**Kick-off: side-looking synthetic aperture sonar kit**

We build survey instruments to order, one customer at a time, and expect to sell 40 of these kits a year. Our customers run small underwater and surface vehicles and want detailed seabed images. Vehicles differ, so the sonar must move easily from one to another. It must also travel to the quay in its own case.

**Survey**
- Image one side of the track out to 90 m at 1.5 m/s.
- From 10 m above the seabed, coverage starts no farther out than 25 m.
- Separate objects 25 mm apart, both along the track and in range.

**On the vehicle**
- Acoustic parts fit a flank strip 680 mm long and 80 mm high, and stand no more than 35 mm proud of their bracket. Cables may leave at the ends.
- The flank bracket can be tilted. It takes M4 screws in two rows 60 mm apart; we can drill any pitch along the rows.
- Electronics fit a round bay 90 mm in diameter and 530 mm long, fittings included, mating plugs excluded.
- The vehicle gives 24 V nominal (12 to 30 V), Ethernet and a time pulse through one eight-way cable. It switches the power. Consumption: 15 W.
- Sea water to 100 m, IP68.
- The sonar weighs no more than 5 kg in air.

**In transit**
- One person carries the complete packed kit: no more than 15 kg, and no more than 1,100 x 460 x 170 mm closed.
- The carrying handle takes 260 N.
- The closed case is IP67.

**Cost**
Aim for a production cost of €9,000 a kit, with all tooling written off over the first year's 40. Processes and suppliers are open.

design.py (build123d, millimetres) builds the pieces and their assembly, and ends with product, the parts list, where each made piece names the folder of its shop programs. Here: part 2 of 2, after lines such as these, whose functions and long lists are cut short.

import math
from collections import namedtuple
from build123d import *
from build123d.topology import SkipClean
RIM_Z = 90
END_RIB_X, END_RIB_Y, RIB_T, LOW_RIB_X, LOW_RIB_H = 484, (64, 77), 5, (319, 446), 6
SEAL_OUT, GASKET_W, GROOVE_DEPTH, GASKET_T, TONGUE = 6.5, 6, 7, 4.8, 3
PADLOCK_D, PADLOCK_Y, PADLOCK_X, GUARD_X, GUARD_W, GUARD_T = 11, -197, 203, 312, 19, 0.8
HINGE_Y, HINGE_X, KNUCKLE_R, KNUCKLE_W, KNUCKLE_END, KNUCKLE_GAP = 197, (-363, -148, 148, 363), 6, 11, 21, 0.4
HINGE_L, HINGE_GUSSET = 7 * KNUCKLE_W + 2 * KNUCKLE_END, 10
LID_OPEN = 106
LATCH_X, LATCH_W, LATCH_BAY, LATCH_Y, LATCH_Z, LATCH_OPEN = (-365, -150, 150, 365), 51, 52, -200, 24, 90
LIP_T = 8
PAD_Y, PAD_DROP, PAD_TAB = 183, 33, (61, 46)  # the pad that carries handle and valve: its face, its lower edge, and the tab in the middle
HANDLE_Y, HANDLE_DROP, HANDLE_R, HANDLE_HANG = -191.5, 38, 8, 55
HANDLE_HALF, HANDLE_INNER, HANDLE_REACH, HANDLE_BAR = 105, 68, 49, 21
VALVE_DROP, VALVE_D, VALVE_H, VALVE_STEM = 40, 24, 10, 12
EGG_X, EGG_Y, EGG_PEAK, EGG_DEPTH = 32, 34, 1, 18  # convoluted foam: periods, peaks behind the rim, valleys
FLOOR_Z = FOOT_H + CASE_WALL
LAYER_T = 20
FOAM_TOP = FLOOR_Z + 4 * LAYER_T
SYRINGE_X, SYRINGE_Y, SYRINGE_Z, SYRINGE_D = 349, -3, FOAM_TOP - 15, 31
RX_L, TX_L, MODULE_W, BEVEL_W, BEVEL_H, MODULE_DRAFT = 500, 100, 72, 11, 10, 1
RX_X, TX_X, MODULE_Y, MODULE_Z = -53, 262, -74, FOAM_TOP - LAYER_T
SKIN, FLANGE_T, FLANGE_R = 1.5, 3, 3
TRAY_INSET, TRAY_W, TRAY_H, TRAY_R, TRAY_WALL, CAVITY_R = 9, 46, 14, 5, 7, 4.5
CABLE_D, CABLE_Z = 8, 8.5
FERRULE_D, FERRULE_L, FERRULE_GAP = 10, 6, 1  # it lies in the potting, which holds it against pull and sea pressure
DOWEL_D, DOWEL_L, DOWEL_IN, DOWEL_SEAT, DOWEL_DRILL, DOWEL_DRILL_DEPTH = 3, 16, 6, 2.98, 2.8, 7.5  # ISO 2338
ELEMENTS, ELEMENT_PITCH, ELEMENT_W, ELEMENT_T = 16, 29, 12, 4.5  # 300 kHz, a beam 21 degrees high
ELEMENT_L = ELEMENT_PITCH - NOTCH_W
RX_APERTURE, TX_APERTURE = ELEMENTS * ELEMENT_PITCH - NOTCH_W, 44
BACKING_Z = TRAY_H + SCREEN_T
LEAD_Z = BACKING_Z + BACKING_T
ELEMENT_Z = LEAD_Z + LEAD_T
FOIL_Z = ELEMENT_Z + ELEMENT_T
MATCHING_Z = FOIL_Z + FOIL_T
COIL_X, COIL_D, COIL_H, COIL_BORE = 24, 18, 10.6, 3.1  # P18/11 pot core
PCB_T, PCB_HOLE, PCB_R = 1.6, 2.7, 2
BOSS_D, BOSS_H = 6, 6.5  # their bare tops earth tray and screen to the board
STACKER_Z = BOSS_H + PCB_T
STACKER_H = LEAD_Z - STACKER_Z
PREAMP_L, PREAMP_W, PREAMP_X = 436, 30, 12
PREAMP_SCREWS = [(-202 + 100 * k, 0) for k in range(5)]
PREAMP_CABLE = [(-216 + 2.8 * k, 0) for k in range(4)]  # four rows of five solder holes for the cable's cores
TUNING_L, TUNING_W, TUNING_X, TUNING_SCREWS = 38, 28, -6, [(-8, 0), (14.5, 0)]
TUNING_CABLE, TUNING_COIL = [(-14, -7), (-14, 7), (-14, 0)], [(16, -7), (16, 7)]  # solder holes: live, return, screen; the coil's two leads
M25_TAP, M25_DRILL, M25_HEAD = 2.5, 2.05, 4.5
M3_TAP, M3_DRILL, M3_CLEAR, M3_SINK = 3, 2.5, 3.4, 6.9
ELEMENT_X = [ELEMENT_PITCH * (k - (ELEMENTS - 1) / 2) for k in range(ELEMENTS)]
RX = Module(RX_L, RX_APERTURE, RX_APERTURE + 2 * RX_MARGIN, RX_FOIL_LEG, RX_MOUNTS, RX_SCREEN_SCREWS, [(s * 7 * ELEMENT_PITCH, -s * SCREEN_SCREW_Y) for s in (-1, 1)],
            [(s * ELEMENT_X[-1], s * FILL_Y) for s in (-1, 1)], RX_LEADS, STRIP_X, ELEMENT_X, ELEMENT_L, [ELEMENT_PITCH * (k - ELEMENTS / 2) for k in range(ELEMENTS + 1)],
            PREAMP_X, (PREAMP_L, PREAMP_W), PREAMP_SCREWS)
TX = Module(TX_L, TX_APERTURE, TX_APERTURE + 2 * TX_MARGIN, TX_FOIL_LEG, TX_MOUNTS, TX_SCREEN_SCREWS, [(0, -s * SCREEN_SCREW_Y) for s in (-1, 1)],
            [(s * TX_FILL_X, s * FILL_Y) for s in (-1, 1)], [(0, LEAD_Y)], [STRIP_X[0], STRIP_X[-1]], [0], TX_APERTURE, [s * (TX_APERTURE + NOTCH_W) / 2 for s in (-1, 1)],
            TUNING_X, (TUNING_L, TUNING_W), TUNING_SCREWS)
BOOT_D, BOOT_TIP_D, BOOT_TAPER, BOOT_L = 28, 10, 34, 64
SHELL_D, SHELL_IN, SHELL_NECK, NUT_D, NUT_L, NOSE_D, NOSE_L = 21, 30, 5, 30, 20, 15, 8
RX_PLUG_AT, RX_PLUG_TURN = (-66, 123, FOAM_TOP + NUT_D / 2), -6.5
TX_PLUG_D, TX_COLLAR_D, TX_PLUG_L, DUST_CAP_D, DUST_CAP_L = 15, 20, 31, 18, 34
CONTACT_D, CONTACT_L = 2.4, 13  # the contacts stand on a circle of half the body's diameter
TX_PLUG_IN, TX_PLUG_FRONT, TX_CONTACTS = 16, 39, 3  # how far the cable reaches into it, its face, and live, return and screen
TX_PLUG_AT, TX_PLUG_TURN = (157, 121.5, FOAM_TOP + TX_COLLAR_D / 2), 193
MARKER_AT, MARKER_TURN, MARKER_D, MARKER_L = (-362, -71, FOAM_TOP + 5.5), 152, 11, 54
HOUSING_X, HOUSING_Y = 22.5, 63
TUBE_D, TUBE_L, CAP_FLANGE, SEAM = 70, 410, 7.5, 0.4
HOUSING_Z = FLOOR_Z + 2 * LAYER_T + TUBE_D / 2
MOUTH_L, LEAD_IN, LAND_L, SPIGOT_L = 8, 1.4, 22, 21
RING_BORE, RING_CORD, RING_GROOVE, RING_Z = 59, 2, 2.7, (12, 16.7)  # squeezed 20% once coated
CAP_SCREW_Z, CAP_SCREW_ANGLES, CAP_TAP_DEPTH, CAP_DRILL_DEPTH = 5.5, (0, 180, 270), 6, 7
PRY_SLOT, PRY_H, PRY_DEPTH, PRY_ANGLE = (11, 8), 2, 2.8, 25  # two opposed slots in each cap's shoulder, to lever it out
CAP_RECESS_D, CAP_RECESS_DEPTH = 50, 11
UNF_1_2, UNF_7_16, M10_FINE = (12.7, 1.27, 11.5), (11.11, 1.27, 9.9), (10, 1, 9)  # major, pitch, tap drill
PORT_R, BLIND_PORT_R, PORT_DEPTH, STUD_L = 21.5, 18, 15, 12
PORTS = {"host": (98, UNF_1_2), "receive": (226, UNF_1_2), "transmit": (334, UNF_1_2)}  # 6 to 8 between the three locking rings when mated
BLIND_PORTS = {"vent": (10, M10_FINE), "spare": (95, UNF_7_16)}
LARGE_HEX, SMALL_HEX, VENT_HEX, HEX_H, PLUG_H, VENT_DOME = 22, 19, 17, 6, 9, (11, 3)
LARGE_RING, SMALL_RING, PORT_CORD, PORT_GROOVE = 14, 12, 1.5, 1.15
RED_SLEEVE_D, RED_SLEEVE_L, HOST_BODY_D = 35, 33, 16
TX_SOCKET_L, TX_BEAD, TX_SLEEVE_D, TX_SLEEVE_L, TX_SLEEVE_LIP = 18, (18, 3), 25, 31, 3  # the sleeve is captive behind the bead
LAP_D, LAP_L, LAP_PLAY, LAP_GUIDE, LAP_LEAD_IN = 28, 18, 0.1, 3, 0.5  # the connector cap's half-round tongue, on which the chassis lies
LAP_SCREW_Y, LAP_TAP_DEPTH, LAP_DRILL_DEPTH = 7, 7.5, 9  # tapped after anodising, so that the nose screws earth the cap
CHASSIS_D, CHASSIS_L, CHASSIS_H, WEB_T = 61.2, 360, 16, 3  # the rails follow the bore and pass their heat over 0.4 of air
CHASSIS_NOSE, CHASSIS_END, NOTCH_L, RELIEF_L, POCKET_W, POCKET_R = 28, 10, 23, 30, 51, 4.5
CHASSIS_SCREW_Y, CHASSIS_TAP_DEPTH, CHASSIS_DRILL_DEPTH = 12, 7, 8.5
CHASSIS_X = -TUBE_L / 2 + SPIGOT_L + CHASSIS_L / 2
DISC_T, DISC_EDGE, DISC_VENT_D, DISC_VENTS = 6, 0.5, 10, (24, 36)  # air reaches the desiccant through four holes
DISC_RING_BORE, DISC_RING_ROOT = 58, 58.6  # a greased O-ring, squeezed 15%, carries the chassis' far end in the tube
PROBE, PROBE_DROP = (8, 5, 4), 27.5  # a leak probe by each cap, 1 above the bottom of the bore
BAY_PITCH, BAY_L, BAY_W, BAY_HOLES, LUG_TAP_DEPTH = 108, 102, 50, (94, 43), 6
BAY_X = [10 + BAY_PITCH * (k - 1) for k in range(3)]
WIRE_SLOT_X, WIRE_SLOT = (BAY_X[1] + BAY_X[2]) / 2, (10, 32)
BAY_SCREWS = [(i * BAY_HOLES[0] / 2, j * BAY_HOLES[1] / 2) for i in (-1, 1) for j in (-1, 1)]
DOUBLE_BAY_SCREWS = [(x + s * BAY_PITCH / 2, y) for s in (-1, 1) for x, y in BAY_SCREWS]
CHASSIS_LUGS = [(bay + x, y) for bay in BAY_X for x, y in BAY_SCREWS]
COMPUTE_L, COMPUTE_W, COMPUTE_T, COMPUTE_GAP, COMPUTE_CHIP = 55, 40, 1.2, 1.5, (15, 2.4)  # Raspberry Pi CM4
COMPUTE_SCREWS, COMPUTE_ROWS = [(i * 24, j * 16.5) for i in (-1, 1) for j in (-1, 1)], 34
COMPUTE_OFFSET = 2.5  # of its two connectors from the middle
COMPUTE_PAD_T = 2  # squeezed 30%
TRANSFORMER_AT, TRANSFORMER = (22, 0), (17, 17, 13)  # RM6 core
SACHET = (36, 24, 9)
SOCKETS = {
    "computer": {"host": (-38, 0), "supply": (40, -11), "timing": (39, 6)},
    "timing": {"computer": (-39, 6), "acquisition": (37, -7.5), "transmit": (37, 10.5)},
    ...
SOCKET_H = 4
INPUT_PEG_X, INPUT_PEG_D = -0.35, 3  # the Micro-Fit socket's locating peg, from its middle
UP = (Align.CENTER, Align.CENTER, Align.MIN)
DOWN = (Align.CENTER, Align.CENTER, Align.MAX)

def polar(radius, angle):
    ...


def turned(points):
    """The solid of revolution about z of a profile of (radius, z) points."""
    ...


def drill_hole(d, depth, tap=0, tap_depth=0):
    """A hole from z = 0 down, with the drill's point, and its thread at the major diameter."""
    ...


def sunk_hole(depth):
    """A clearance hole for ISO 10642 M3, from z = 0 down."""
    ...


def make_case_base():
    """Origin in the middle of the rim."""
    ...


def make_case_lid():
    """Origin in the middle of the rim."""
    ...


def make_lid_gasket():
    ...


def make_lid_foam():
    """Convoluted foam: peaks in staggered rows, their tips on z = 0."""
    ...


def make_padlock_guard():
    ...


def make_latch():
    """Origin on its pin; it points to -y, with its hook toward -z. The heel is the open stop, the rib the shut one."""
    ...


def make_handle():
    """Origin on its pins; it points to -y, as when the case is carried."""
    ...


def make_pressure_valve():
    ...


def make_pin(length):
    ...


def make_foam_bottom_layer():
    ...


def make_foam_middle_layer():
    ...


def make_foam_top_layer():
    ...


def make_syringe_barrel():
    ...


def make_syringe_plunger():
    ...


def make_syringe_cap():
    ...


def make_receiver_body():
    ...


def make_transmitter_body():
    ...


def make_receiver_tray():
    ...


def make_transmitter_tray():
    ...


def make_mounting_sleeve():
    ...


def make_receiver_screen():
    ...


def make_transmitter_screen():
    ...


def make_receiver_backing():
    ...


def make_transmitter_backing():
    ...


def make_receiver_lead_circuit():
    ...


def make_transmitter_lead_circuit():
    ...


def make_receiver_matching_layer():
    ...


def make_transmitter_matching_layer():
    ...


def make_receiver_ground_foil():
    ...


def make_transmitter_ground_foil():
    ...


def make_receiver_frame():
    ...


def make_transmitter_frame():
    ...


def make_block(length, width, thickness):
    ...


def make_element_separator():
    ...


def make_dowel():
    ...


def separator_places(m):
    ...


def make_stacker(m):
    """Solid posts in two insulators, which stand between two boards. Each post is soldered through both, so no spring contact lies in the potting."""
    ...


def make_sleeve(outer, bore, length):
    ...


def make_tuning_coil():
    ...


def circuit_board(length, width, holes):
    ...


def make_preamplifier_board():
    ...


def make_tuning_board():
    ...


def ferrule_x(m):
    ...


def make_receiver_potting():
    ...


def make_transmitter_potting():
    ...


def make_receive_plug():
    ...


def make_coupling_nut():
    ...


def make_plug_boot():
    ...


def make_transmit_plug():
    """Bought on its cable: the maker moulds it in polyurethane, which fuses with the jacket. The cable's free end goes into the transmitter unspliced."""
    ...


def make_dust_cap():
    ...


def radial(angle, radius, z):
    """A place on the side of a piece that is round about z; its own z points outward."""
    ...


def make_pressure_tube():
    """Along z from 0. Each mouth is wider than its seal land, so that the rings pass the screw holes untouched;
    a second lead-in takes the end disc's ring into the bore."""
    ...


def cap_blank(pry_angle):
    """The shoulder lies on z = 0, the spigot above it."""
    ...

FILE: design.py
def make_connector_cap():
    r, tip = LAP_D / 2, SPIGOT_L + LAP_L
    with BuildPart() as cap:
        add(cap_blank(PRY_ANGLE))
        for angle, (major, pitch, drill) in PORTS.values():  # the tails' plugs pass through them end-on
            with Locations((*polar(PORT_R, angle), -CAP_FLANGE)):
                Cylinder(major / 2, PORT_DEPTH, align=UP, mode=Mode.SUBTRACT)
                Hole(drill / 2)
        add(turned([(0, SPIGOT_L), (r, SPIGOT_L), (r, tip - LAP_LEAD_IN), (r - LAP_LEAD_IN, tip), (0, tip)]))
        with Locations((0, 0, SPIGOT_L)):
            Box(2 * LAP_D, LAP_D, LAP_L, align=(Align.CENTER, Align.MIN, Align.MIN), mode=Mode.SUBTRACT)
        with Locations(*[Pos(s * LAP_SCREW_Y, 0, SPIGOT_L + LAP_L / 2) * Rot(-90, 0, 0) for s in (-1, 1)]):
            add(drill_hole(M3_DRILL, LAP_DRILL_DEPTH, M3_TAP, LAP_TAP_DEPTH), mode=Mode.SUBTRACT)
    return cap.part


def make_blind_cap():
    with BuildPart() as cap:
        add(cap_blank(-PRY_ANGLE))
        with Locations((0, 0, SPIGOT_L)):
            Cylinder(CAP_RECESS_D / 2, CAP_RECESS_DEPTH, align=DOWN, mode=Mode.SUBTRACT)
        for angle, (major, pitch, drill) in BLIND_PORTS.values():
            with Locations((*polar(BLIND_PORT_R, angle), -CAP_FLANGE)):
                Cylinder(major / 2, PORT_DEPTH, align=UP, mode=Mode.SUBTRACT)
                Hole(drill / 2)
    return cap.part


def fitting(thread, flats, height, ring):
    """A hexagon on z = 0 with a groove for its face ring, and a threaded stud below."""
    with BuildPart() as part:
        with BuildSketch():
            RegularPolygon(flats / 2, 6, major_radius=False)
        extrude(amount=height)
        add(turned([(0, 0), (flats * 0.6, 0), (flats * 0.6, height - flats * 0.07), (flats * 0.48, height), (0, height)]), mode=Mode.INTERSECT)
        with BuildSketch():
            Circle(ring / 2 + PORT_CORD + 0.5)
            Circle(ring / 2, mode=Mode.SUBTRACT)
        extrude(amount=PORT_GROOVE, mode=Mode.SUBTRACT)
        add(turned([(0, 0), (thread[0] / 2, 0), (thread[0] / 2, 1 - STUD_L), (thread[0] / 2 - 1, -STUD_L), (0, -STUD_L)]))
    return part.part


def bulkhead_connector(body_d, length, contacts, spread=360):
    with BuildPart() as connector:
        add(fitting(UNF_1_2, LARGE_HEX, HEX_H, LARGE_RING))
        with Locations((0, 0, HEX_H)):
            Cylinder(body_d / 2, length, align=UP)
        with Locations((0, 0, HEX_H + length)):
            if contacts:
                with PolarLocations(body_d / 4, contacts, angular_range=spread):
                    Cylinder(CONTACT_D / 2, CONTACT_L + 1, align=DOWN, mode=Mode.SUBTRACT)
            else:
                Cylinder(NOSE_D / 2 + 0.1, length, align=DOWN, mode=Mode.SUBTRACT)
    return connector.part


def make_host_connector():
    return bulkhead_connector(HOST_BODY_D, 27, 8)


def make_receive_socket():
    return bulkhead_connector(20, 22, 0)


def make_transmit_socket():
    bead_d, bead_l = TX_BEAD
    with BuildPart() as socket:
        add(bulkhead_connector(TX_PLUG_D, TX_SOCKET_L, TX_CONTACTS, 300))
        with Locations((0, 0, HEX_H + TX_SOCKET_L - bead_l)):
            add(make_sleeve(bead_d, TX_PLUG_D, bead_l))
    return socket.part


def make_transmit_sleeve():
    """Drawn pushed back. Screwed onto the plug's collar, its lip bears behind the socket's bead"""
    r, lip, bore = TX_SLEEVE_D / 2, TX_PLUG_D / 2 + 0.1, TX_COLLAR_D / 2
    with BuildPart() as sleeve:
        add(turned([(lip, 0), (r - 1, 0), (r, 1), (r, TX_SLEEVE_L - 1), (r - 1, TX_SLEEVE_L), (bore, TX_SLEEVE_L), (bore, TX_SLEEVE_LIP), (lip, TX_SLEEVE_LIP)]))
        with PolarLocations(r + 1.2, 12):
            Cylinder(2, TX_SLEEVE_L, align=UP, mode=Mode.SUBTRACT)
    return sleeve.part


def make_red_sleeve():
    r = RED_SLEEVE_D / 2
    with BuildPart() as sleeve:
        add(turned([(HOST_BODY_D / 2, 0), (r - 1, 0), (r, 1), (r, RED_SLEEVE_L - 3), (r - 3, RED_SLEEVE_L), (12, RED_SLEEVE_L), (12, 6), (HOST_BODY_D / 2, 6)]))
        with PolarLocations(r + 5.8, 10):
            Cylinder(7, RED_SLEEVE_L, align=UP, mode=Mode.SUBTRACT)
    return sleeve.part


def make_vent_plug():
    dome_d, dome_h = VENT_DOME
    with BuildPart() as vent:
        add(fitting(M10_FINE, VENT_HEX, HEX_H, SMALL_RING))
        with Locations((0, 0, HEX_H)):
            Cylinder(dome_d / 2, dome_h, align=UP)
        fillet(vent.edges().group_by(Axis.Z)[-1], dome_h - 0.5)
        with Locations((0, 0, HEX_H + dome_h)):  # the valve's outlet
            Cylinder(1.5, 2, align=DOWN, mode=Mode.SUBTRACT)
    return vent.part


def make_blanking_plug():
    with BuildPart() as plug:
        add(fitting(UNF_7_16, SMALL_HEX, PLUG_H, SMALL_RING))
    return plug.part


def make_o_ring(bore, cord):
    with BuildPart() as ring:
        Torus((bore + cord) / 2, cord / 2)
    return ring.part


def make_end_disc():
    r, root, land = CHASSIS_D / 2, DISC_RING_ROOT / 2, (DISC_T - RING_GROOVE) / 2
    half = [(0, 0), (r - DISC_EDGE, 0), (r, DISC_EDGE), (r, land), (root, land)]
    with BuildPart() as disc:
        add(turned(half + [(radius, DISC_T - z) for radius, z in reversed(half)]))
        with GridLocations(*DISC_VENTS, 2, 2):
            Hole(DISC_VENT_D / 2)
        with Locations(*[Pos(s * CHASSIS_SCREW_Y, 0, 0) * Rot(180, 0, 0) for s in (-1, 1)]):
            add(sunk_hole(DISC_T), mode=Mode.SUBTRACT)
    return disc.part


def chassis_pocket():
    """The pocket on each side of the web, with a lug for each pair of board screws."""
    with BuildSketch() as pocket:
        with Locations(((CHASSIS_NOSE - CHASSIS_END) / 2, 0)):
            Rectangle(CHASSIS_L - CHASSIS_NOSE - CHASSIS_END, POCKET_W)
        reach, lug_y = BAY_HOLES[0] / 2, BAY_HOLES[1] / 2
        spans = [(-CHASSIS_L / 2, BAY_X[0] - reach), *[(a + reach, b - reach) for a, b in zip(BAY_X, BAY_X[1:])], (BAY_X[2] + reach, CHASSIS_L / 2)]
        for x0, x1 in spans:
            with Locations(*[((x0 + x1) / 2, s * (lug_y + 7)) for s in (-1, 1)]):
                RectangleRounded(x1 - x0 + BOSS_D + 1, 14 + BOSS_D + 1, 2, mode=Mode.SUBTRACT)
        offset(amount=-POCKET_R)
        offset(amount=POCKET_R)
    return pocket.sketch


LAP_SCREWS = [((LAP_L - CHASSIS_L) / 2, s * LAP_SCREW_Y) for s in (-1, 1)]


def make_chassis():
    """Its nose, toward -x, is cut away underneath: the notch fits over the cap's tongue, and the connectors' tails pass beside it."""
    pocket, nose = chassis_pocket(), -CHASSIS_L / 2
    with BuildPart() as chassis:
        with BuildSketch(Plane.YZ):
            Circle(CHASSIS_D / 2)
            Rectangle(2 * CHASSIS_D, CHASSIS_H, mode=Mode.INTERSECT)
        extrude(amount=CHASSIS_L / 2, both=True)
        with Locations((nose, 0, -LAP_GUIDE)):
            Box(2 * RELIEF_L, 2 * CHASSIS_D, CHASSIS_H, align=DOWN, mode=Mode.SUBTRACT)
        with BuildSketch() as notch:
            with Locations((nose, 0)):
                RectangleRounded(2 * NOTCH_L, LAP_D + LAP_PLAY, POCKET_R)
        extrude(amount=-LAP_GUIDE, mode=Mode.SUBTRACT)
        with BuildSketch(Plane.XY.offset(LAP_LEAD_IN - LAP_GUIDE)):
            add(notch.sketch_local)
        extrude(amount=-LAP_LEAD_IN, taper=-45, mode=Mode.SUBTRACT)
        with BuildSketch():  # its mouth clears the root of the tongue
            with Locations((nose, 0)):
                RegularPolygon((LAP_D + LAP_PLAY) / 2 + LAP_LEAD_IN, 4)
        extrude(amount=-LAP_GUIDE, mode=Mode.SUBTRACT)
        for s in (-1, 1):
            extrude(Pos(0, 0, s * WEB_T / 2) * pocket, amount=CHASSIS_H, dir=(0, 0, s), mode=Mode.SUBTRACT)
            with Locations(*[(x, y, s * (CHASSIS_H - LUG_TAP_DEPTH) / 2) for x, y in CHASSIS_LUGS]):
                Cylinder(M25_TAP / 2, LUG_TAP_DEPTH, mode=Mode.SUBTRACT)
            with Locations(Pos(CHASSIS_L / 2, s * CHASSIS_SCREW_Y, 0) * Rot(0, 90, 0)):
                add(drill_hole(M3_DRILL, CHASSIS_DRILL_DEPTH, M3_TAP, CHASSIS_TAP_DEPTH), mode=Mode.SUBTRACT)
        with Locations(*CHASSIS_LUGS):
            Hole(M25_DRILL / 2)
        with Locations(*LAP_SCREWS):
            Hole(M3_CLEAR / 2)
        with BuildSketch():
            with Locations((WIRE_SLOT_X, 0)):
                RectangleRounded(*WIRE_SLOT, POCKET_R)
        extrude(amount=WEB_T, both=True, mode=Mode.SUBTRACT)
    return chassis.part


def make_computer_board():
    return circuit_board(BAY_L, BAY_W, BAY_SCREWS + COMPUTE_SCREWS)


def make_timing_board():
    return circuit_board(BAY_L, BAY_W, BAY_SCREWS)


def make_power_board():
    x, y = SOCKETS["power"]["host"]
    with BuildPart() as board:
        add(circuit_board(BAY_L, BAY_W, BAY_SCREWS))
        with Locations((x + INPUT_PEG_X, y)):
            Hole(INPUT_PEG_D / 2)
    return board.part


def make_transmit_board():
    return circuit_board(BAY_L, BAY_W, BAY_SCREWS)


def make_acquisition_board():
    return circuit_board(BAY_L + BAY_PITCH, BAY_W, DOUBLE_BAY_SCREWS)


def make_compute_module():
    """Its two mezzanine connectors stand on z = 0, its processor faces +z."""
    with BuildPart() as module:
        with BuildSketch(Plane.XY.offset(COMPUTE_GAP)):
            RectangleRounded(COMPUTE_L, COMPUTE_W, 3.5)
            with Locations(*COMPUTE_SCREWS):
                Circle(PCB_HOLE / 2, mode=Mode.SUBTRACT)
        extrude(amount=COMPUTE_T)
        with Locations(*[(COMPUTE_OFFSET, s * COMPUTE_ROWS / 2) for s in (-1, 1)]):
            Box(22.6, 3.4, COMPUTE_GAP, align=UP)
        with Locations((0, 0, COMPUTE_GAP + COMPUTE_T)):
            Box(COMPUTE_CHIP[0], *COMPUTE_CHIP, align=UP)
            with GridLocations(32, 0, 2, 1):
                Box(11, 14, 1, align=UP)
    return module.part


def make_transformer():
    length, width, height = TRANSFORMER
    with BuildPart() as transformer:
        Box(length, width, 1.5, align=UP)
        Cylinder(6.2, height - 1, align=UP)
        Box(length, 8, height, align=UP)
    return transformer.part


def make_desiccant():
    with BuildPart() as sachet:
        Box(*SACHET, align=UP)
        fillet(sachet.edges(), 3)
    return sachet.part


def make_cap_screw(d, length):
    head, key = {2.5: (M25_HEAD, 2), 3: (5.5, 2.5)}[d]
    with BuildPart() as screw:
        add(turned([(0, -length), (d / 2 - 0.3, -length), (d / 2, 0.3 - length), (d / 2, 0), (head / 2, 0), (head / 2, d - 0.2), (head / 2 - 0.2, d), (0, d)]))
        with BuildSketch(Plane.XY.offset(d)):
            RegularPolygon(key / 2, 6, major_radius=False)
        extrude(amount=-0.55 * d, mode=Mode.SUBTRACT)
    return screw.part


def make_countersunk_screw(length):
    with BuildPart() as screw:
        add(turned([(0, -length), (1.2, -length), (1.5, 0.3 - length), (1.5, -1.86), (3.36, 0), (0, 0)]))
        with BuildSketch():
            RegularPolygon(1, 6, major_radius=False)
        extrude(amount=-1.3, mode=Mode.SUBTRACT)
    return screw.part


def make_nut():
    with BuildPart() as nut:
        with BuildSketch():
            RegularPolygon(2.5, 6, major_radius=False)
            Circle(M25_TAP / 2, mode=Mode.SUBTRACT)
        extrude(amount=2)
    return nut.part


# ================================================================ Assembly

if __name__ == "__main__":
    FLIP, ALONG_X = Rot(180, 0, 0), Rot(0, 90, 0)
    base = Pos(0, 0, RIM_Z)
    lid = Pos(0, HINGE_Y, RIM_Z) * Rot(-LID_OPEN, 0, 0) * Pos(0, -HINGE_Y, 0)
    handle = Pos(0, HANDLE_Y, RIM_Z - HANDLE_DROP)
    latches = [lid * Pos(x, LATCH_Y, LATCH_Z) for x in LATCH_X]
    syringe = Pos(SYRINGE_X, SYRINGE_Y, SYRINGE_Z) * Rot(-90, 0, 0)
    rx = Pos(RX_X, MODULE_Y, MODULE_Z)
    tx = Pos(TX_X, MODULE_Y, MODULE_Z) * Rot(0, 0, 180)
    rx_plug = Pos(RX_PLUG_AT) * Rot(0, 0, RX_PLUG_TURN) * ALONG_X
    tx_plug = Pos(TX_PLUG_AT) * Rot(0, 0, TX_PLUG_TURN) * ALONG_X
    marker = Pos(MARKER_AT) * Rot(0, 0, MARKER_TURN) * ALONG_X
    preamp, tuning = rx * Pos(PREAMP_X, 0, BOSS_H), tx * Pos(TUNING_X, 0, BOSS_H)
    modules = ((rx, RX), (tx, TX))
    housing = Pos(HOUSING_X, HOUSING_Y, HOUSING_Z)
    facing_right, facing_left = Plane.YZ.location, Plane((0, 0, 0), x_dir=(0, -1, 0), z_dir=(-1, 0, 0)).location
    left_cap, right_cap = housing * Pos(-TUBE_L / 2, 0, 0) * facing_right, housing * Pos(TUBE_L / 2, 0, 0) * facing_left
    port = {name: left_cap * Pos(*polar(PORT_R, a), -CAP_FLANGE) * Rot(0, 0, a + 30) * FLIP for name, (a, _) in PORTS.items()}
    port |= {name: right_cap * Pos(*polar(BLIND_PORT_R, a), -CAP_FLANGE) * Rot(0, 0, a) * FLIP for name, (a, _) in BLIND_PORTS.items()}
    chassis = housing * Pos(CHASSIS_X, 0, 0)
    disc = chassis * Pos(CHASSIS_L / 2 + DISC_T, 0, 0) * facing_left
    probes = [left_cap * Pos(0, -PROBE_DROP, SPIGOT_L), disc * Pos(0, -PROBE_DROP, DISC_T)]
    board = {name: chassis * Pos(x, 0, CHASSIS_H / 2) for name, x in zip(("computer", "timing", "power"), BAY_X)}
    board["acquisition"] = chassis * Pos((BAY_X[0] + BAY_X[1]) / 2, 0, -CHASSIS_H / 2) * FLIP
    board["transmit"] = chassis * Pos(BAY_X[2], 0, -CHASSIS_H / 2) * FLIP
    compute = board["computer"] * FLIP

    guard, latch, foam_bottom = make_padlock_guard(), make_latch(), make_foam_bottom_layer()
    hinge_pin, latch_pin, handle_pin = make_pin(HINGE_L), make_pin(LATCH_BAY + 2 * RIB_T), make_pin(HANDLE_HALF - HANDLE_INNER)
    mounting_sleeve, ferrule = make_mounting_sleeve(), make_sleeve(FERRULE_D, CABLE_D, FERRULE_L)
    element, separator = make_block(ELEMENT_L, ELEMENT_W, ELEMENT_T), make_element_separator()
    dowel, stacker = make_dowel(), make_stacker(RX)
    screw_5, screw_6, screw_8, lap_screw = make_cap_screw(2.5, 5), make_cap_screw(2.5, 6), make_cap_screw(2.5, 8), make_cap_screw(3, 14)
    cap_screw, chassis_screw, nut, spacer = make_countersunk_screw(8), make_countersunk_screw(12), make_nut(), make_sleeve(5, PCB_HOLE, COMPUTE_GAP)
    cap_ring, large_ring, small_ring = make_o_ring(RING_BORE, RING_CORD), make_o_ring(LARGE_RING, PORT_CORD), make_o_ring(SMALL_RING, PORT_CORD)
    probe = make_block(*PROBE)

    assembly = Compound(children=[
        base * make_case_base(),  # Case base-1
        lid * make_case_lid(),  # Case lid-1
        lid * Pos(0, 0, GROOVE_DEPTH - GASKET_T) * make_lid_gasket(),  # Lid gasket-1
        lid * Pos(0, 0, EGG_PEAK) * make_lid_foam(),  # Lid foam-1
        *[Pos(x, HINGE_Y, RIM_Z) * hinge_pin for x in HINGE_X],  # Hinge pin
        *[at * latch for at in latches],  # Latch
        *[at * latch_pin for at in latches],  # Latch pin
        *[at * Pos(s * GUARD_X, 0, 0) * guard for at in (base * Pos(0, 0, -LIP_T), lid) for s in (-1, 1)],  # Padlock guard
        handle * Rot(HANDLE_HANG, 0, 0) * make_handle(),  # Handle-1
        *[handle * Pos(s * (HANDLE_INNER + HANDLE_HALF) / 2, 0, 0) * handle_pin for s in (-1, 1)],  # Handle pin
        Pos(0, 2 - PAD_Y, RIM_Z - VALVE_DROP) * Rot(90, 0, 0) * make_pressure_valve(),  # Pressure valve-1
        *[Pos(0, 0, FLOOR_Z + k * LAYER_T) * foam_bottom for k in range(2)],  # Foam bottom layer
        Pos(0, 0, FOAM_TOP - 2 * LAYER_T) * make_foam_middle_layer(),  # Foam middle layer-1
        Pos(0, 0, FOAM_TOP - LAYER_T) * make_foam_top_layer(),  # Foam top layer-1
        syringe * make_syringe_barrel(),  # Syringe barrel-1
        syringe * make_syringe_plunger(),  # Syringe plunger-1
        syringe * make_syringe_cap(),  # Syringe cap-1
        rx * make_receiver_body(),  # Receiver body-1
        rx * make_receiver_tray(),  # Receiver tray-1
        preamp * make_preamplifier_board(),  # Preamplifier board-1
        *[preamp * Pos(x, y, PCB_T) * screw_5 for x, y in PREAMP_SCREWS],  # Preamplifier screw
        *[rx * Pos(x, y, STACKER_Z) * stacker for x, y in RX.leads],  # Hydrophone stacker
        rx * make_receiver_potting(),  # Receiver potting-1
        rx * Pos(0, 0, TRAY_H) * make_receiver_screen(),  # Receiver screen-1
        rx * Pos(0, 0, BACKING_Z) * make_receiver_backing(),  # Receiver backing-1
        rx * Pos(0, 0, LEAD_Z) * make_receiver_lead_circuit(),  # Receiver lead circuit-1
        *[rx * Pos(x, 0, ELEMENT_Z) * element for x in ELEMENT_X],  # Receive element
        rx * Pos(0, 0, FOIL_Z) * make_receiver_ground_foil(),  # Receiver ground foil-1
        rx * Pos(0, 0, MATCHING_Z) * make_receiver_matching_layer(),  # Receiver matching layer-1
        rx * Pos(0, 0, BACKING_Z) * make_receiver_frame(),  # Receiver frame-1
        rx_plug * make_receive_plug(),  # Receive plug-1
        rx_plug * make_coupling_nut(),  # Coupling nut-1
        rx_plug * make_plug_boot(),  # Plug boot-1
        marker * make_sleeve(MARKER_D, CABLE_D, MARKER_L),  # Cable marker-1
        tx * make_transmitter_body(),  # Transmitter body-1
        tx * make_transmitter_tray(),  # Transmitter tray-1

        tx * Pos(COIL_X, 0, FLANGE_T) * make_tuning_coil(),  # Tuning coil-1
        tuning * make_tuning_board(),  # Tuning board-1
        *[tuning * Pos(x, y, PCB_T) * screw_5 for x, y in TUNING_SCREWS],  # Tuning board screw
        tx * Pos(*TX.leads[0], STACKER_Z) * make_stacker(TX),  # Projector stacker-1
        tx * make_transmitter_potting(),  # Transmitter potting-1
        tx * Pos(0, 0, TRAY_H) * make_transmitter_screen(),  # Transmitter screen-1
        tx * Pos(0, 0, BACKING_Z) * make_transmitter_backing(),  # Transmitter backing-1
        tx * Pos(0, 0, LEAD_Z) * make_transmitter_lead_circuit(),  # Transmitter lead circuit-1
        tx * Pos(0, 0, ELEMENT_Z) * make_block(TX_APERTURE, ELEMENT_W, ELEMENT_T),  # Transmit plate-1
        tx * Pos(0, 0, FOIL_Z) * make_transmitter_ground_foil(),  # Transmitter ground foil-1
        tx * Pos(0, 0, MATCHING_Z) * make_transmitter_matching_layer(),  # Transmitter matching layer-1
        tx * Pos(0, 0, BACKING_Z) * make_transmitter_frame(),  # Transmitter frame-1
        tx_plug * make_transmit_plug(),  # Transmit plug-1
        tx_plug * make_dust_cap(),  # Dust cap-1
        *[at * Pos(x, y, 0) * mounting_sleeve for at, m in modules for x, y in m.mounts],  # Mounting sleeve
        *[at * Pos(x, y, BACKING_Z) * screw_6 for at, m in modules for x, y in m.screws],  # Screen screw
        *[at * Pos(x, y, TRAY_H - DOWEL_IN) * dowel for at, m in modules for x, y in m.dowels],  # Frame dowel
        *[at * place * separator for at, m in modules for place in separator_places(m)],  # Element separator
        *[at * Pos(ferrule_x(m), 0, CABLE_Z) * ALONG_X * ferrule for at, m in modules],  # Cable ferrule
        left_cap * make_pressure_tube(),  # Pressure tube-1
        left_cap * make_connector_cap(),  # Connector cap-1
        right_cap * make_blind_cap(),  # Blind cap-1
        *[at * Pos(0, 0, z + RING_GROOVE / 2) * cap_ring for at in (left_cap, right_cap) for z in RING_Z],  # Cap O-ring
        *[at * radial(a, (TUBE_D - M3_SINK) / 2 + 3.36, CAP_SCREW_Z) * cap_screw for at in (left_cap, right_cap) for a in CAP_SCREW_ANGLES],  # Cap screw
        port["host"] * make_host_connector(),  # Host connector-1
        port["host"] * Pos(0, 0, HEX_H) * make_red_sleeve(),  # Locking sleeve-1
        port["receive"] * make_receive_socket(),  # Receive socket-1
        port["transmit"] * make_transmit_socket(),  # Transmit socket-1
        port["transmit"] * Pos(0, 0, HEX_H) * make_transmit_sleeve(),  # Transmit locking sleeve-1
        port["vent"] * make_vent_plug(),  # Vent plug-1
        port["spare"] * make_blanking_plug(),  # Blanking plug-1
        *[port[name] * Pos(0, 0, PORT_GROOVE / 2) * large_ring for name in PORTS],  # Large port O-ring
        *[port[name] * Pos(0, 0, PORT_GROOVE / 2) * small_ring for name in BLIND_PORTS],  # Small port O-ring
        chassis * make_chassis(),  # Chassis-1
        *[chassis * Pos(x, y, CHASSIS_H / 2) * lap_screw for x, y in LAP_SCREWS],  # Nose screw
        disc * make_end_disc(),  # End disc-1
        disc * Pos(0, 0, DISC_T / 2) * make_o_ring(DISC_RING_BORE, RING_CORD),  # Disc O-ring-1
        *[disc * Pos(s * CHASSIS_SCREW_Y, 0, M3_SINK / 2 - 3.36) * FLIP * chassis_screw for s in (-1, 1)],  # Chassis screw
        *[at * probe for at in probes],  # Leak probe
        board["computer"] * make_computer_board(),  # Computer board-1
        board["timing"] * make_timing_board(),  # Timing board-1
        board["power"] * make_power_board(),  # Power board-1
        board["acquisition"] * make_acquisition_board(),  # Acquisition board-1
        board["transmit"] * make_transmit_board(),  # Transmit board-1
        *[chassis * side * Pos(x, y, CHASSIS_H / 2 + PCB_T) * screw_6 for side in (Location(), FLIP) for x, y in CHASSIS_LUGS],  # Board screw
        compute * make_compute_module(),  # Compute module-1
        *[compute * Pos(x, y, 0) * spacer for x, y in COMPUTE_SCREWS],  # Module spacer
        *[compute * Pos(x, y, COMPUTE_GAP + COMPUTE_T) * screw_8 for x, y in COMPUTE_SCREWS],  # Module screw
        *[board["computer"] * Pos(x, y, PCB_T) * nut for x, y in COMPUTE_SCREWS],  # Module nut
        chassis * Pos(BAY_X[0], 0, WEB_T / 2) * make_block(COMPUTE_CHIP[0], COMPUTE_CHIP[0], COMPUTE_PAD_T),  # Processor pad-1
        board["transmit"] * Pos(*TRANSFORMER_AT, PCB_T) * make_transformer(),  # Transformer-1
        disc * FLIP * make_desiccant(),  # Desiccant-1
    ])

    def copies(name, first, last=None):
        """Names of the copies first to last, or of the first so many."""
        return [f"{name}-{k}" for k in (range(first, last + 1) if last else range(1, first + 1))]

    def one(*names):
        return [f"{name}-1" for name in names]

    def point(place, *p):
        return [round(v, 2) for v in (place * Pos(*p)).position]

    def stop(place, p, way):
        """A point of a cable and its direction there, both in that place's coordinates."""
        start, ahead = (place * Pos(*p)).position, (place * Pos(*p) * Pos(*way)).position
        return [point(place, *p), [round(v, 3) for v in (ahead - start).normalized()]]

    def cable(body, d, finish, *stops, plug=None):
        return {"d": d, "finish": finish, "through": [*[[body, *s] for s in stops[:-1]], [plug or body, *stops[-1]]]}

    def lying(first, points, last):
        """A cable's stops over the foam, each heading from the one before it to the one after."""
        row = [Vector(first[0]), *[Vector(x, y, FOAM_TOP + lift + CABLE_D / 2) for x, y, lift in points], Vector(last[0])]
        ways = [(b - a).normalized() + (c - b).normalized() for a, b, c in zip(row, row[1:], row[2:])]
        return [first, *[stop(Location(), tuple(p), tuple(w)) for p, w in zip(row[1:], ways)], last]

    def out_of(name, socket):
        return stop(board[name], (*SOCKETS[name][socket], PCB_T + SOCKET_H), (0, 0, 1))

    def into(name, socket):
        return stop(board[name], (*SOCKETS[name][socket], PCB_T + SOCKET_H), (0, 0, -1))

    def tail(name, sense=1):
        return stop(port[name], (0, 0, -STUD_L), (0, 0, -sense))

    def to_hole(start, hole):
        """A wire that comes down into a solder hole of the tuning board."""
        return [start, stop(tuning, (*hole, PCB_T), (0, 0, -1))]

    def through_slot(upper, lower):
        """From a socket above the chassis, down between two boards, to a socket below it."""
        top, bottom = out_of(*upper), into(*lower)
        x, y = point(chassis, WIRE_SLOT_X, 0, 0)[0], (top[0][1] + bottom[0][1]) / 2
        rise, sense = abs(x - top[0][0]) / 2, math.copysign(1, x - top[0][0])
        fall, back = abs(x - bottom[0][0]) / 2, math.copysign(1, bottom[0][0] - x)
        return [top, [[x - sense * rise, y, top[0][2] + rise], [sense, 0, 0]], [[x, y, top[0][2]], [0, 0, -1]],
                [[x, y, bottom[0][2]], [0, 0, -1]], [[x + back * fall, y, bottom[0][2] - fall], [back, 0, 0]], bottom]

    def made(name, material, finish, **more):
        return {name: {"folder": name.lower().replace(" ", "_"), "material": material, "finish": finish, **more}}

    def bought(name, what, material, finish, grams, **more):
        return {name: {"bought": what, "material": material, "finish": finish, "grams": grams, **more}}

    def stud(thread):
        return [{"male": True, "d": thread[0], "pitch": thread[1], "from": [0, 0, 0], "to": [0, 0, -STUD_L]}]

    def put(names, way=(0, 0, 1), travel=40):
        return {"put": names, "from": list(way), "travel": travel}

    def stack_joins(module, elements, separators, dowels, stackers, circuit):
        tray, screen, pad, leads, foil, matching, frame, body, resin = one(*[f"{module} {n}" for n in (*STACK, "potting")])
        # Silver epoxy bonds the elements to their pads and to the foil; plain epoxy seals the screen onto the tray
        return [[screen, tray, "glue"], *[[d, tray, "press"] for d in dowels], [frame, screen, "glue"], [pad, screen, "glue"], [leads, pad, "glue"],
                *[[s, to, "solder"] for s in stackers for to in (circuit, leads)],
                *[[e, leads, "glue"] for e in (*separators, *elements)], *[[foil, e, "glue"] for e in elements], [foil, leads, "solder"],
                [matching, foil, "glue"], [resin, tray, "glue"], [resin, frame, "glue"], [body, tray, "overmould"]]

    def stack_steps(module, screws, separators, elements):
        # The lead circuit goes down over the stackers' posts and is soldered from above, while the nest is still open
        return [put(one(f"{module} screen")), put(screws), put(one(f"{module} frame")), put(one(f"{module} backing")), put(one(f"{module} lead circuit")),
                put(separators), put(elements), put(one(f"{module} ground foil")), put(one(f"{module} matching layer")),
                {"put": one(f"{module} potting"), "in_place": "poured"}, put(one(f"{module} body"))]

    CASE = "watertight hard case 920 x 350 x 133 inside, with latches, handle, valve and lid foam"
    SYRINGE, RX_PLUG = "syringe of silicone connector grease, 30 ml", "underwater cable plug, metal shell, 20 contacts, M20 coupling nut"
    TX_PLUG = "underwater in-line plug, 3 contacts, 300 V 5 A, threaded collar M20 x 1.5, moulded in polyurethane on its 8 mm polyurethane cable"
    STACKER = f"through-hole board stacker 1 x 5, 2.54 pitch, {STACKER_H:g} between boards, tinned"
    HOST = "underwater bulkhead connector, 8 contacts, 1/2-20 UNF, 300 V 5 A, with locking sleeve"
    TX_SOCKET = "underwater bulkhead socket, 3 contacts, 1/2-20 UNF, 300 V 5 A, with captive locking sleeve M20 x 1.5"
    RESIN = "low-viscosity two-part epoxy potting resin, 20 kV/mm, cures at room temperature"
    ORANGE, ALLOY, STEEL, ANODISED = "#f4560a plastic", "aluminium 6061-T6", "stainless steel 316", "black anodised"
    STACK = ("tray", "screen", "backing", "lead circuit", "ground foil", "matching layer", "frame", "body")
    LEFT, RIGHT, BELOW = (-1, 0, 0), (1, 0, 0), (0, 0, -1)

    pieces = {
        **bought("Case base", CASE, "PP", ORANGE, 2600),
        **bought("Case lid", CASE, "PP", ORANGE, 2100),
        **bought("Lid gasket", CASE, "rubber EPDM", "#8a8a88 rubber", 60),
        **bought("Lid foam", CASE, "foam", "#3a3b3d foam", 350),
        **bought("Hinge pin", CASE, "stainless steel 304", "stainless steel", 12),
        **bought("Latch", CASE, "PA6", "black plastic", 25),
        **bought("Latch pin", CASE, "stainless steel 304", "stainless steel", 6),
        **bought("Padlock guard", CASE, "stainless steel 304", "stainless steel", 3),
        **bought("Handle", CASE, "PA6", "#26282b plastic", 100),
        **bought("Handle pin", CASE, "stainless steel 304", "stainless steel", 4),
        **bought("Pressure valve", CASE, "PA6", "black plastic", 6),
        **made("Foam bottom layer", "foam", "#303234 foam"),
        **made("Foam middle layer", "foam", "#303234 foam"),
        **made("Foam top layer", "foam", "#303234 foam"),
        **bought("Syringe barrel", SYRINGE, "PP", "white plastic", 35),
        **bought("Syringe plunger", SYRINGE, "PP", "#b9b7b0 plastic", 8),
        **bought("Syringe cap", SYRINGE, "PP", "#c8101a plastic", 3),
        **made("Mounting sleeve", ALLOY, ANODISED),
        **bought("Cable ferrule", "crimp ferrule for 8 mm cable, 10 x 6", "brass C260", "brass", 1.4),
        **made("Preamplifier board", "FR4", "green"),
        **made("Tuning board", "FR4", "green"),
        **bought("Hydrophone stacker", STACKER, "phosphor bronze", "black plastic", 0.5),
        **bought("Projector stacker", f"{STACKER}, with posts 1 and 5 only", "phosphor bronze", "black plastic", 0.35),
        **bought("Receiver potting", RESIN, "resin", "black plastic", 165),
        **bought("Transmitter potting", RESIN, "resin", "black plastic", 23),
        **bought("Receive element", f"1-3 piezocomposite hydrophone element, soft PZT, {ELEMENT_L:g} x {ELEMENT_W} x {ELEMENT_T}, 300 kHz", "ceramic", "silver", 6),
        **bought("Transmit plate", f"1-3 piezocomposite projector plate, hard PZT, {TX_APERTURE} x {ELEMENT_W} x {ELEMENT_T}, 300 kHz", "ceramic", "silver", 11),
        **bought("Tuning coil", "P18/11 pot core inductor 560 uH 1.2 A 1500 V, varnished, with wire leads", "ferrite", "dark grey plastic", 8),
        **made("Element separator", "cork", "cork"),
        **bought("Receive plug", RX_PLUG, STEEL, "stainless steel", 60),
        **bought("Coupling nut", RX_PLUG, ALLOY, "#8f8c5c paint", 18),
        **made("Plug boot", "rubber", "#232426 rubber"),
        **bought("Cable marker", "heat-shrink marker sleeve for 8 mm cable, 54 long", "PVC", "white plastic", 2),
        **bought("Transmit plug", TX_PLUG, "TPU", "black rubber", 20),
        **bought("Dust cap", "soft vinyl push-on cap, 14.5 bore x 30", "PVC", "#d8121c plastic", 3),
        **made("Pressure tube", ALLOY, ANODISED),
        **made("Connector cap", ALLOY, ANODISED),
        **made("Blind cap", ALLOY, ANODISED),
        **bought("Host connector", HOST, STEEL, "stainless steel", 45, threads=stud(UNF_1_2)),
        **bought("Locking sleeve", HOST, "acetal (POM)", "#c8101a plastic", 20),
        **bought("Receive socket", "underwater bulkhead socket, metal shell, 20 contacts, 1/2-20 UNF", STEEL, "stainless steel", 50, threads=stud(UNF_1_2)),
        **bought("Transmit socket", TX_SOCKET, STEEL, "stainless steel", 40, threads=stud(UNF_1_2)),
        **bought("Transmit locking sleeve", TX_SOCKET, "acetal (POM)", "black plastic", 7),
        **bought("Vent plug", "pressure relief and vacuum test vent M10x1, opens at 1 bar, 17 across flats", STEEL, "stainless steel", 19, threads=stud(M10_FINE)),
        **bought("Blanking plug", "bulkhead blanking plug 7/16-20 UNF, 19 across flats", STEEL, "stainless steel", 30, threads=stud(UNF_7_16)),
        **made("Chassis", ALLOY, "aluminium"),
        **made("End disc", ALLOY, "aluminium"),
        **bought("Leak probe", "self-adhesive water probe 8 x 5 x 4, two electrodes behind a wick, on a JST GH lead", "PA6", "white plastic", 0.3),
        **bought("Compute module", "Raspberry Pi Compute Module 4, 32 GB eMMC, 5 V 4 W, with its two sockets", "FR4", "green", 12),
        **bought("Module spacer", "nylon spacer M2.5 x 1.5", "PA6", "white plastic", 0.03),
        **bought("Processor pad", "thermal gap pad 15 x 15 x 2, 6 W/mK, self-adhesive", "silicone", "#7f9fc4 rubber", 1.4),
        **bought("Transformer", "RM6 ferrite step-up transformer 1:4, 300 kHz", "ferrite", "dark grey plastic", 8),
        **bought("Desiccant", "silica gel sachet 5 g", "paper", "white plastic", 5),
        "Frame dowel": {"bought": f"ISO2338 {DOWEL_D}x{DOWEL_L}", "material": STEEL, "finish": "stainless steel"},
        "Cap O-ring": {"bought": f"ORING {RING_BORE}x{RING_CORD}", "material": "rubber NBR"},
        "Disc O-ring": {"bought": f"ORING {DISC_RING_BORE}x{RING_CORD}", "material": "rubber NBR"},
        "Large port O-ring": {"bought": f"ORING {LARGE_RING}x{PORT_CORD}", "material": "rubber NBR"},
        "Small port O-ring": {"bought": f"ORING {SMALL_RING}x{PORT_CORD}", "material": "rubber NBR"},
    }
    # The screws are A4 stainless. Dry ones take medium threadlocker; the cap screws and the ports' threads are bedded in PTFE jointing compound
    for name, standard in {"Preamplifier screw": "ISO4762 M2.5x5", "Tuning board screw": "ISO4762 M2.5x5", "Screen screw": "ISO4762 M2.5x6", "Board screw": "ISO4762 M2.5x6",
                           "Module screw": "ISO4762 M2.5x8", "Module nut": "ISO4032 M2.5", "Nose screw": "ISO4762 M3x14",
                           "Chassis screw": "ISO10642 M3x12", "Cap screw": "ISO10642 M3x8"}.items():
        pieces[name] = {"bought": standard, "material": STEEL, "finish": "stainless steel"}
    for name in board:
        pieces |= made(f"{name.capitalize()} board", "FR4", "green")
    for module in ("Receiver", "Transmitter"):
        for name, material, finish in zip(STACK, (ALLOY, ALLOY, "rubber", "FR4", "copper", "phenolic laminate", "phenolic laminate", "rubber"),
                                          (ANODISED, "aluminium", "dark grey rubber", "green", "copper", "#c9b98f plastic", "#b88a55 plastic", "#1e1f21 plastic")):
            pieces |= made(f"{module} {name}", material, finish)

    elements, stackers = copies("Receive element", ELEMENTS), copies("Hydrophone stacker", 4)
    rx_separators, tx_separators = copies("Element separator", ELEMENTS + 1), copies("Element separator", ELEMENTS + 2, ELEMENTS + 3)
    rx_dowels, tx_dowels = copies("Frame dowel", 2), copies("Frame dowel", 3, 4)
    rx_sleeves, tx_sleeves = copies("Mounting sleeve", 8), copies("Mounting sleeve", 9, 12)
    rx_screws, tx_screws = copies("Screen screw", 10), copies("Screen screw", 11, 14)
    case = [*one("Case base", "Case lid", "Lid gasket", "Lid foam", "Handle", "Pressure valve"), *copies("Handle pin", 2),
            *[c for name in ("Hinge pin", "Latch", "Latch pin", "Padlock guard") for c in copies(name, 4)]]
    rx_end = rx * Pos(-RX_L / 2, 0, CABLE_Z)
    tx_end = tx * Pos(-TX_L / 2, 0, CABLE_Z)
    anchor = TRAY_INSET + TRAY_WALL + FERRULE_GAP + FERRULE_L

    product = {
        "name": "Synthetic aperture sonar kit in its transit case",
        "yearly": 40,
        "pieces": pieces,
        "bodies": {
            "case": one("Case base"),
            "lid": [*one("Case lid", "Lid gasket", "Lid foam"), *copies("Latch pin", 4), *copies("Padlock guard", 3, 4)],
            **{f"latch {k}": [f"Latch-{k}"] for k in range(1, 5)},
            "handle": one("Handle"),
            "receiver": [*one(*[f"Receiver {n}" for n in STACK], "Receiver potting", "Preamplifier board", "Cable ferrule", "Cable marker"),
                         *elements, *stackers, *rx_separators, *rx_dowels, *rx_sleeves, *rx_screws, *copies("Preamplifier screw", 5)],
            "transmitter": [*one(*[f"Transmitter {n}" for n in STACK], "Transmitter potting", "Transmit plate", "Tuning coil", "Tuning board", "Projector stacker"),
                            "Cable ferrule-2", *tx_separators, *tx_dowels, *tx_sleeves, *tx_screws, *copies("Tuning board screw", 2)],
            "receive plug": one("Receive plug", "Coupling nut", "Plug boot"),  # the nut turns freely on its shell
            "transmit plug": one("Transmit plug", "Dust cap"),
            "housing": [*one("Pressure tube", "Connector cap", "Blind cap", "Host connector", "Locking sleeve", "Receive socket", "Transmit socket",
                             "Transmit locking sleeve", "Vent plug", "Blanking plug", "Chassis", "End disc", "Compute module", "Processor pad", "Transformer",
                             "Disc O-ring", "Desiccant", *[f"{n.capitalize()} board" for n in board]),
                        *[c for name, count in (("Cap O-ring", 4), ("Cap screw", 6), ("Large port O-ring", 3), ("Small port O-ring", 2), ("Chassis screw", 2),
                                                ("Nose screw", 2), ("Board screw", 24), ("Module spacer", 4), ("Module screw", 4), ("Module nut", 4),
                                                ("Leak probe", 2)) for c in copies(name, count)]],
        },
        "joins": [
            ["Foam bottom layer-1", "Case base-1", "press"], ["Foam bottom layer-2", "Foam bottom layer-1", "glue"],
            ["Foam middle layer-1", "Foam bottom layer-2", "glue"], ["Foam top layer-1", "Foam middle layer-1", "glue"],
            ["Syringe barrel-1", "Foam top layer-1", "clamp"],
            *stack_joins("Receiver", elements, rx_separators, rx_dowels, stackers, "Preamplifier board-1"),
            *stack_joins("Transmitter", one("Transmit plate"), tx_separators, tx_dowels, one("Projector stacker"), "Tuning board-1"),
            *[[s, "Receiver tray-1", "glue"] for s in rx_sleeves], *[[s, "Transmitter tray-1", "glue"] for s in tx_sleeves],
            *[["Receiver body-1", s, "overmould"] for s in rx_sleeves], *[["Transmitter body-1", s, "overmould"] for s in tx_sleeves],
            ["Cable ferrule-1", "Receiver potting-1", "glue"], ["Cable ferrule-2", "Transmitter potting-1", "glue"], ["Tuning coil-1", "Transmitter tray-1", "glue"],
            ["Plug boot-1", "Receive plug-1", "overmould"], ["Dust cap-1", "Transmit plug-1", "press"],
            ["Transformer-1", "Transmit board-1", "solder"], ["Desiccant-1", "End disc-1", "glue"], ["Processor pad-1", "Chassis-1", "glue"],
            ["Leak probe-1", "Connector cap-1", "glue"], ["Leak probe-2", "End disc-1", "glue"],
        ],
        "joints": [
            {"name": "lid", "type": "hinge", "on": "case", "moves": "lid", "at": [0, HINGE_Y, RIM_Z], "axis": [1, 0, 0], "range": [0, LID_OPEN], "holds_by": "hand"},
            # Latches and handle stay put by the friction of their moulded cheeks
            *[{"name": f"latch {k}", "type": "hinge", "on": "lid", "moves": f"latch {k}", "at": point(at, 0, 0, 0), "axis": [1, 0, 0],
               "range": [0, LATCH_OPEN], "holds_by": [f"Latch-{k}", f"Latch pin-{k}"]} for k, at in enumerate(latches, 1)],
            {"name": "handle", "type": "hinge", "on": "case", "moves": "handle", "at": point(handle, 0, 0, 0), "axis": [1, 0, 0],
             "range": [-HANDLE_HANG, 90 - HANDLE_HANG], "holds_by": ["Handle-1", "Handle pin-1"]},
            *[{"name": f"{name} out", "type": "slide", "on": "case", "moves": name, "at": point(at, 0, 0, 0), "axis": [0, 0, 1], "range": [0, 480], "loose": True}
              for name, at in (("receiver", rx), ("transmitter", tx), ("housing", housing))],
            *[{"name": name, "type": "ball", "on": on, "moves": name, "at": point(at, 0, 0, 0), "axis": stop(at, (0, 0, 0), (0, 0, 1))[1], "slack": True}
              for name, on, at in (("receive plug", "receiver", rx_plug), ("transmit plug", "transmitter", tx_plug))],
        ],
        "stops": [
            *[{"joint": "lid", "at": at, "between": ["Case lid-1", "Case base-1"]} for at in (0, LID_OPEN)],
            *[{"joint": f"latch {k}", "at": at, "between": [f"Latch-{k}", "Case lid-1"]} for k in range(1, 5) for at in (0, LATCH_OPEN)],
            *[{"joint": "handle", "at": at, "between": ["Handle-1", "Case base-1"]} for at in (-HANDLE_HANG, 90 - HANDLE_HANG)],
        ],
        # Supply rails. There is no motor, brake, fan or stop button: the vehicle switches the power.
        #   12 to 30 V, 1.5 A: vehicle, host connector, Micro-Fit plug (5 A), 3 A fuse on the power board
        #   5 V, 2.4 A, isolated: 2.5 A fuse, XH plug (3 A), computer board; from there a 0.75 A PTC and two 1 A contacts to timing and acquisition boards
        #   4.2 V, limited to 0.1 A: choke and low-noise regulator on the acquisition board, receive cable, preamplifier
        #   24 V, 0.5 A, isolated: PH plug (2 A) to the transmit board's capacitor bank, which gives 24 W for a 4 ms ping, 7.5 times a second
        #   Hydrophones: lead circuit, four stackers, preamplifier, receive cable (all soldered), receive socket, acquisition board
        #   Projector: transmit board, transmit socket and cable at 96 V peak, then tuning board, coil, stacker and lead circuit at 530 V peak, soldered and potted
        #   Screens: each module's tray and screen plate are earthed by its board's screws, chassis and connector cap by the acquisition board's; each cable's braid has a contact
        #   Gyros, pressure and temperature sensing lie on the timing board, which also reads the two leak probes; its watchdog stops the bridge
        "cables": [
            cable("receiver", CABLE_D, "black plastic", stop(rx_end, (anchor, 0, 0), LEFT), stop(rx_end, (-2, 0, 0), LEFT), stop(marker, (0, 0, 0), (0, 0, 1)),
                  *lying(stop(marker, (0, 0, MARKER_L), (0, 0, 1)),
                         [(-441, -10, 1), (-454, 52, 1), (-426, 108, 0), (-361, 140, 0), (-260, 152, 0), (-159, 143, 4)], stop(rx_plug, (0, 0, 0), (0, 0, 1))),
                  stop(rx_plug, (0, 0, BOOT_L - SHELL_IN + 8), (0, 0, 1)), plug="receive plug"),
            cable("transmitter", CABLE_D, "black plastic", stop(tx_end, (anchor, 0, 0), LEFT),
                  *lying(stop(tx_end, (-2, 0, 0), LEFT), [(366, -75, -6), (404, -59, 1), (440, -10, 0), (452, 43, 0), (431, 103, 0), (373, 146, 0), (300, 161, 0),
                                                          (230, 149, 1), (188, 131, 4)], stop(tx_plug, (0, 0, 0), (0, 0, 1))),
                  stop(tx_plug, (0, 0, TX_PLUG_IN), (0, 0, 1)), plug="transmit plug"),
            *[cable("receiver", 1.5, "grey plastic", stop(rx_end, (anchor, side, 2), RIGHT), stop(preamp, (x - 4, y + side, PCB_T + 4), RIGHT), stop(preamp, (x, y + side, PCB_T), BELOW))
              for (x, y), side in zip(PREAMP_CABLE, (-0.8, 0.8, -2.4, 2.4))],
            *[cable("transmitter", 0.9, finish, *to_hole(stop(tx_end, (anchor, hole[1] / 4, 2.8), RIGHT), hole))
              for finish, hole in zip(("red plastic", "black plastic", "copper"), TUNING_CABLE)],
            *[cable("transmitter", 0.5, "copper", *to_hole(stop(tx * Pos(COIL_X, 0, FLANGE_T + COIL_H - 2), (*polar(COIL_D / 2, a), 0), (*polar(1, a), 0)), hole))
              for a, hole in zip((210, 150), TUNING_COIL)],
            cable("housing", 2.5, "red plastic", tail("host"), stop(chassis, (-176, -1.5, 21), RIGHT), stop(chassis, (-120, 1, 26), RIGHT), stop(chassis, (46, 3, 25), RIGHT),
                  stop(board["power"], (SOCKETS["power"]["host"][0] - 5, SOCKETS["power"]["host"][1], PCB_T + 2.5), RIGHT)),
            cable("housing", 2.5, "blue plastic", tail("host"), stop(chassis, (-176, -4, 20), RIGHT),
                  stop(board["computer"], (SOCKETS["computer"]["host"][0] - 9, -1, 14.6), RIGHT), into("computer", "host")),
            cable("housing", 2.5, "orange plastic", out_of("power", "five volts"), stop(board["power"], (SOCKETS["power"]["five volts"][0] - 9, -13, 14.6), LEFT),
                  stop(board["computer"], (SOCKETS["computer"]["supply"][0] + 9, -13, 14.6), LEFT), into("computer", "supply")),
            cable("housing", 3, "grey plastic", out_of("computer", "timing"), stop(board["computer"], (SOCKETS["computer"]["timing"][0] + 9, 6, 14.6), RIGHT),
                  stop(board["timing"], (SOCKETS["timing"]["computer"][0] - 9, 6, 14.6), RIGHT), into("timing", "computer")),
            cable("housing", 2.5, "grey plastic", *through_slot(("timing", "acquisition"), ("acquisition", "timing"))),
            cable("housing", 2, "yellow plastic", *through_slot(("timing", "transmit"), ("transmit", "timing"))),
            cable("housing", 2.5, "red plastic", *through_slot(("power", "transmit"), ("transmit", "supply"))),
            cable("housing", 3.5, "grey plastic", tail("receive"), stop(left_cap, (*polar(PORT_R, PORTS["receive"][0]), SPIGOT_L + 12), (0, 0, 1)),
                  stop(board["acquisition"], (SOCKETS["acquisition"]["array"][0] - 3, SOCKETS["acquisition"]["array"][1], PCB_T + 2), RIGHT)),
            cable("housing", 2.5, "black plastic", out_of("transmit", "output"), stop(board["transmit"], (SOCKETS["transmit"]["output"][0] - 9, -14, 14.6), LEFT),
                  stop(chassis, (100, 19, -19), LEFT), stop(chassis, (-145, 19, -19), LEFT),
                  stop(left_cap, (*polar(PORT_R, PORTS["transmit"][0]), SPIGOT_L + 2), BELOW), tail("transmit", -1)),
            cable("housing", 1.2, "white plastic", stop(probes[0], (0, 0, PROBE[2]), (0, 0, 1)), stop(chassis, (-151, 9, -22), RIGHT), into("acquisition", "leak")),
            cable("housing", 1.2, "white plastic", stop(probes[1], (0, 0, PROBE[2]), (0, 0, 1)), into("transmit", "leak")),
        ],
        "order": [
            {"put": case},
            {"group": "foam", "steps": [{"put": ["Foam bottom layer-1"]}, put(["Foam bottom layer-2"]), put(one("Foam middle layer")), put(one("Foam top layer"))]},
            put(["@foam"], travel=120),
            {"group": "electronics", "steps": [
                {"put": one("Connector cap")}, put(copies("Cap O-ring", 2), RIGHT), put(copies("Large port O-ring", 3), LEFT),
                put(one("Receive socket"), LEFT), put(one("Transmit socket", "Transmit locking sleeve"), LEFT), put(one("Host connector", "Locking sleeve"), LEFT),
                put(["Leak probe-1"], RIGHT), put(one("Chassis")), put(copies("Nose screw", 2)),
                put(one("End disc"), RIGHT), put(copies("Chassis screw", 2), RIGHT), put(one("Disc O-ring"), RIGHT),
                put(["Leak probe-2"], LEFT), put(one("Processor pad")),
                {"group": "computer", "steps": [
                    {"put": one("Computer board")}, put(copies("Module spacer", 4), BELOW), put(one("Compute module"), BELOW),
                    put(copies("Module screw", 4), BELOW), put(copies("Module nut", 4))]},
                put(["@computer"]), put(one("Timing board", "Power board")), put(copies("Board screw", 12)),
                {"group": "amplifier", "steps": [{"put": one("Transmit board")}, put(one("Transformer"), BELOW)]},
                put(["@amplifier"], BELOW), put(one("Acquisition board"), BELOW), put(copies("Board screw", 13, 24), BELOW),
                put(one("Desiccant"), RIGHT), put(one("Pressure tube"), RIGHT, TUBE_L + 20),
                {"group": "blind cap", "steps": [
                    {"put": one("Blind cap")}, put(copies("Cap O-ring", 3, 4), LEFT), put(copies("Small port O-ring", 2), RIGHT),
                    put(one("Vent plug", "Blanking plug"), RIGHT)]},
                put(["@blind cap"], RIGHT),
                put(["Cap screw-1", "Cap screw-5"], (0, 1, 0)), put(["Cap screw-2", "Cap screw-4"], (0, -1, 0)), put(["Cap screw-3", "Cap screw-6"], BELOW)]},
            put(["@electronics"], travel=100),
            {"group": "array", "steps": [
                {"put": one("Receiver tray")}, put(rx_sleeves), put(rx_dowels), put(["Cable ferrule-1"]),
                {"group": "preamplifier", "steps": [{"put": one("Preamplifier board")}, put(stackers)]}, put(["@preamplifier"]), put(copies("Preamplifier screw", 5)),
                *stack_steps("Receiver", rx_screws, rx_separators, elements)]},
            put(["@array"]),
            put(one("Cable marker")),
            {"group": "receive plug", "steps": [{"put": one("Receive plug", "Coupling nut")}, put(one("Plug boot"), (*polar(-1, RX_PLUG_TURN), 0))]},
            put(["@receive plug"]),
            {"group": "projector", "steps": [
                {"put": one("Transmitter tray")}, put(tx_sleeves), put(tx_dowels), put(["Cable ferrule-2"]), put(one("Tuning coil")),
                {"group": "tuning", "steps": [{"put": one("Tuning board")}, put(one("Projector stacker"))]}, put(["@tuning"]), put(copies("Tuning board screw", 2)),
                *stack_steps("Transmitter", tx_screws, tx_separators, one("Transmit plate"))]},
            put(["@projector"]),
            {"group": "transmit plug", "steps": [{"put": one("Transmit plug")}, put(one("Dust cap"), (*polar(1, TX_PLUG_TURN), 0))]},
            put(["@transmit plug"]),
            put(one("Syringe barrel", "Syringe plunger", "Syringe cap")),
        ],
        "show": [
            {"move": {"receiver out": 120, "transmitter out": 120, "housing out": 80}, "seconds": 1.2},
            {"move": {"receiver out": 0, "transmitter out": 0, "housing out": 0}, "seconds": 1},
            {"move": {"lid": LID_OPEN}, "seconds": 1.3},
            {"move": {**{f"latch {k}": LATCH_OPEN for k in range(1, 5)}, "handle": -HANDLE_HANG}, "seconds": 0.7},
            {"move": {**{f"latch {k}": 0 for k in range(1, 5)}, "handle": 0}, "seconds": 0.6},
            {"move": {"lid": 0}, "seconds": 1.2},
        ],
        "spec": {
            "grams": 12000,  # an estimate: 4.5 kg of sonar, 7.5 kg of case and foam
            "size": [978, None, None],
            "volts": 24,
            "watts": 15,
            "ip": 68,  # the sonar, to 100 m of sea water; the shut case is IP67
            "loads": [{"on": "Handle-1", "newtons": 260, "way": [0, -1, 0]}, {"in": "Pressure tube-1", "bar": 1}],
        },
    }
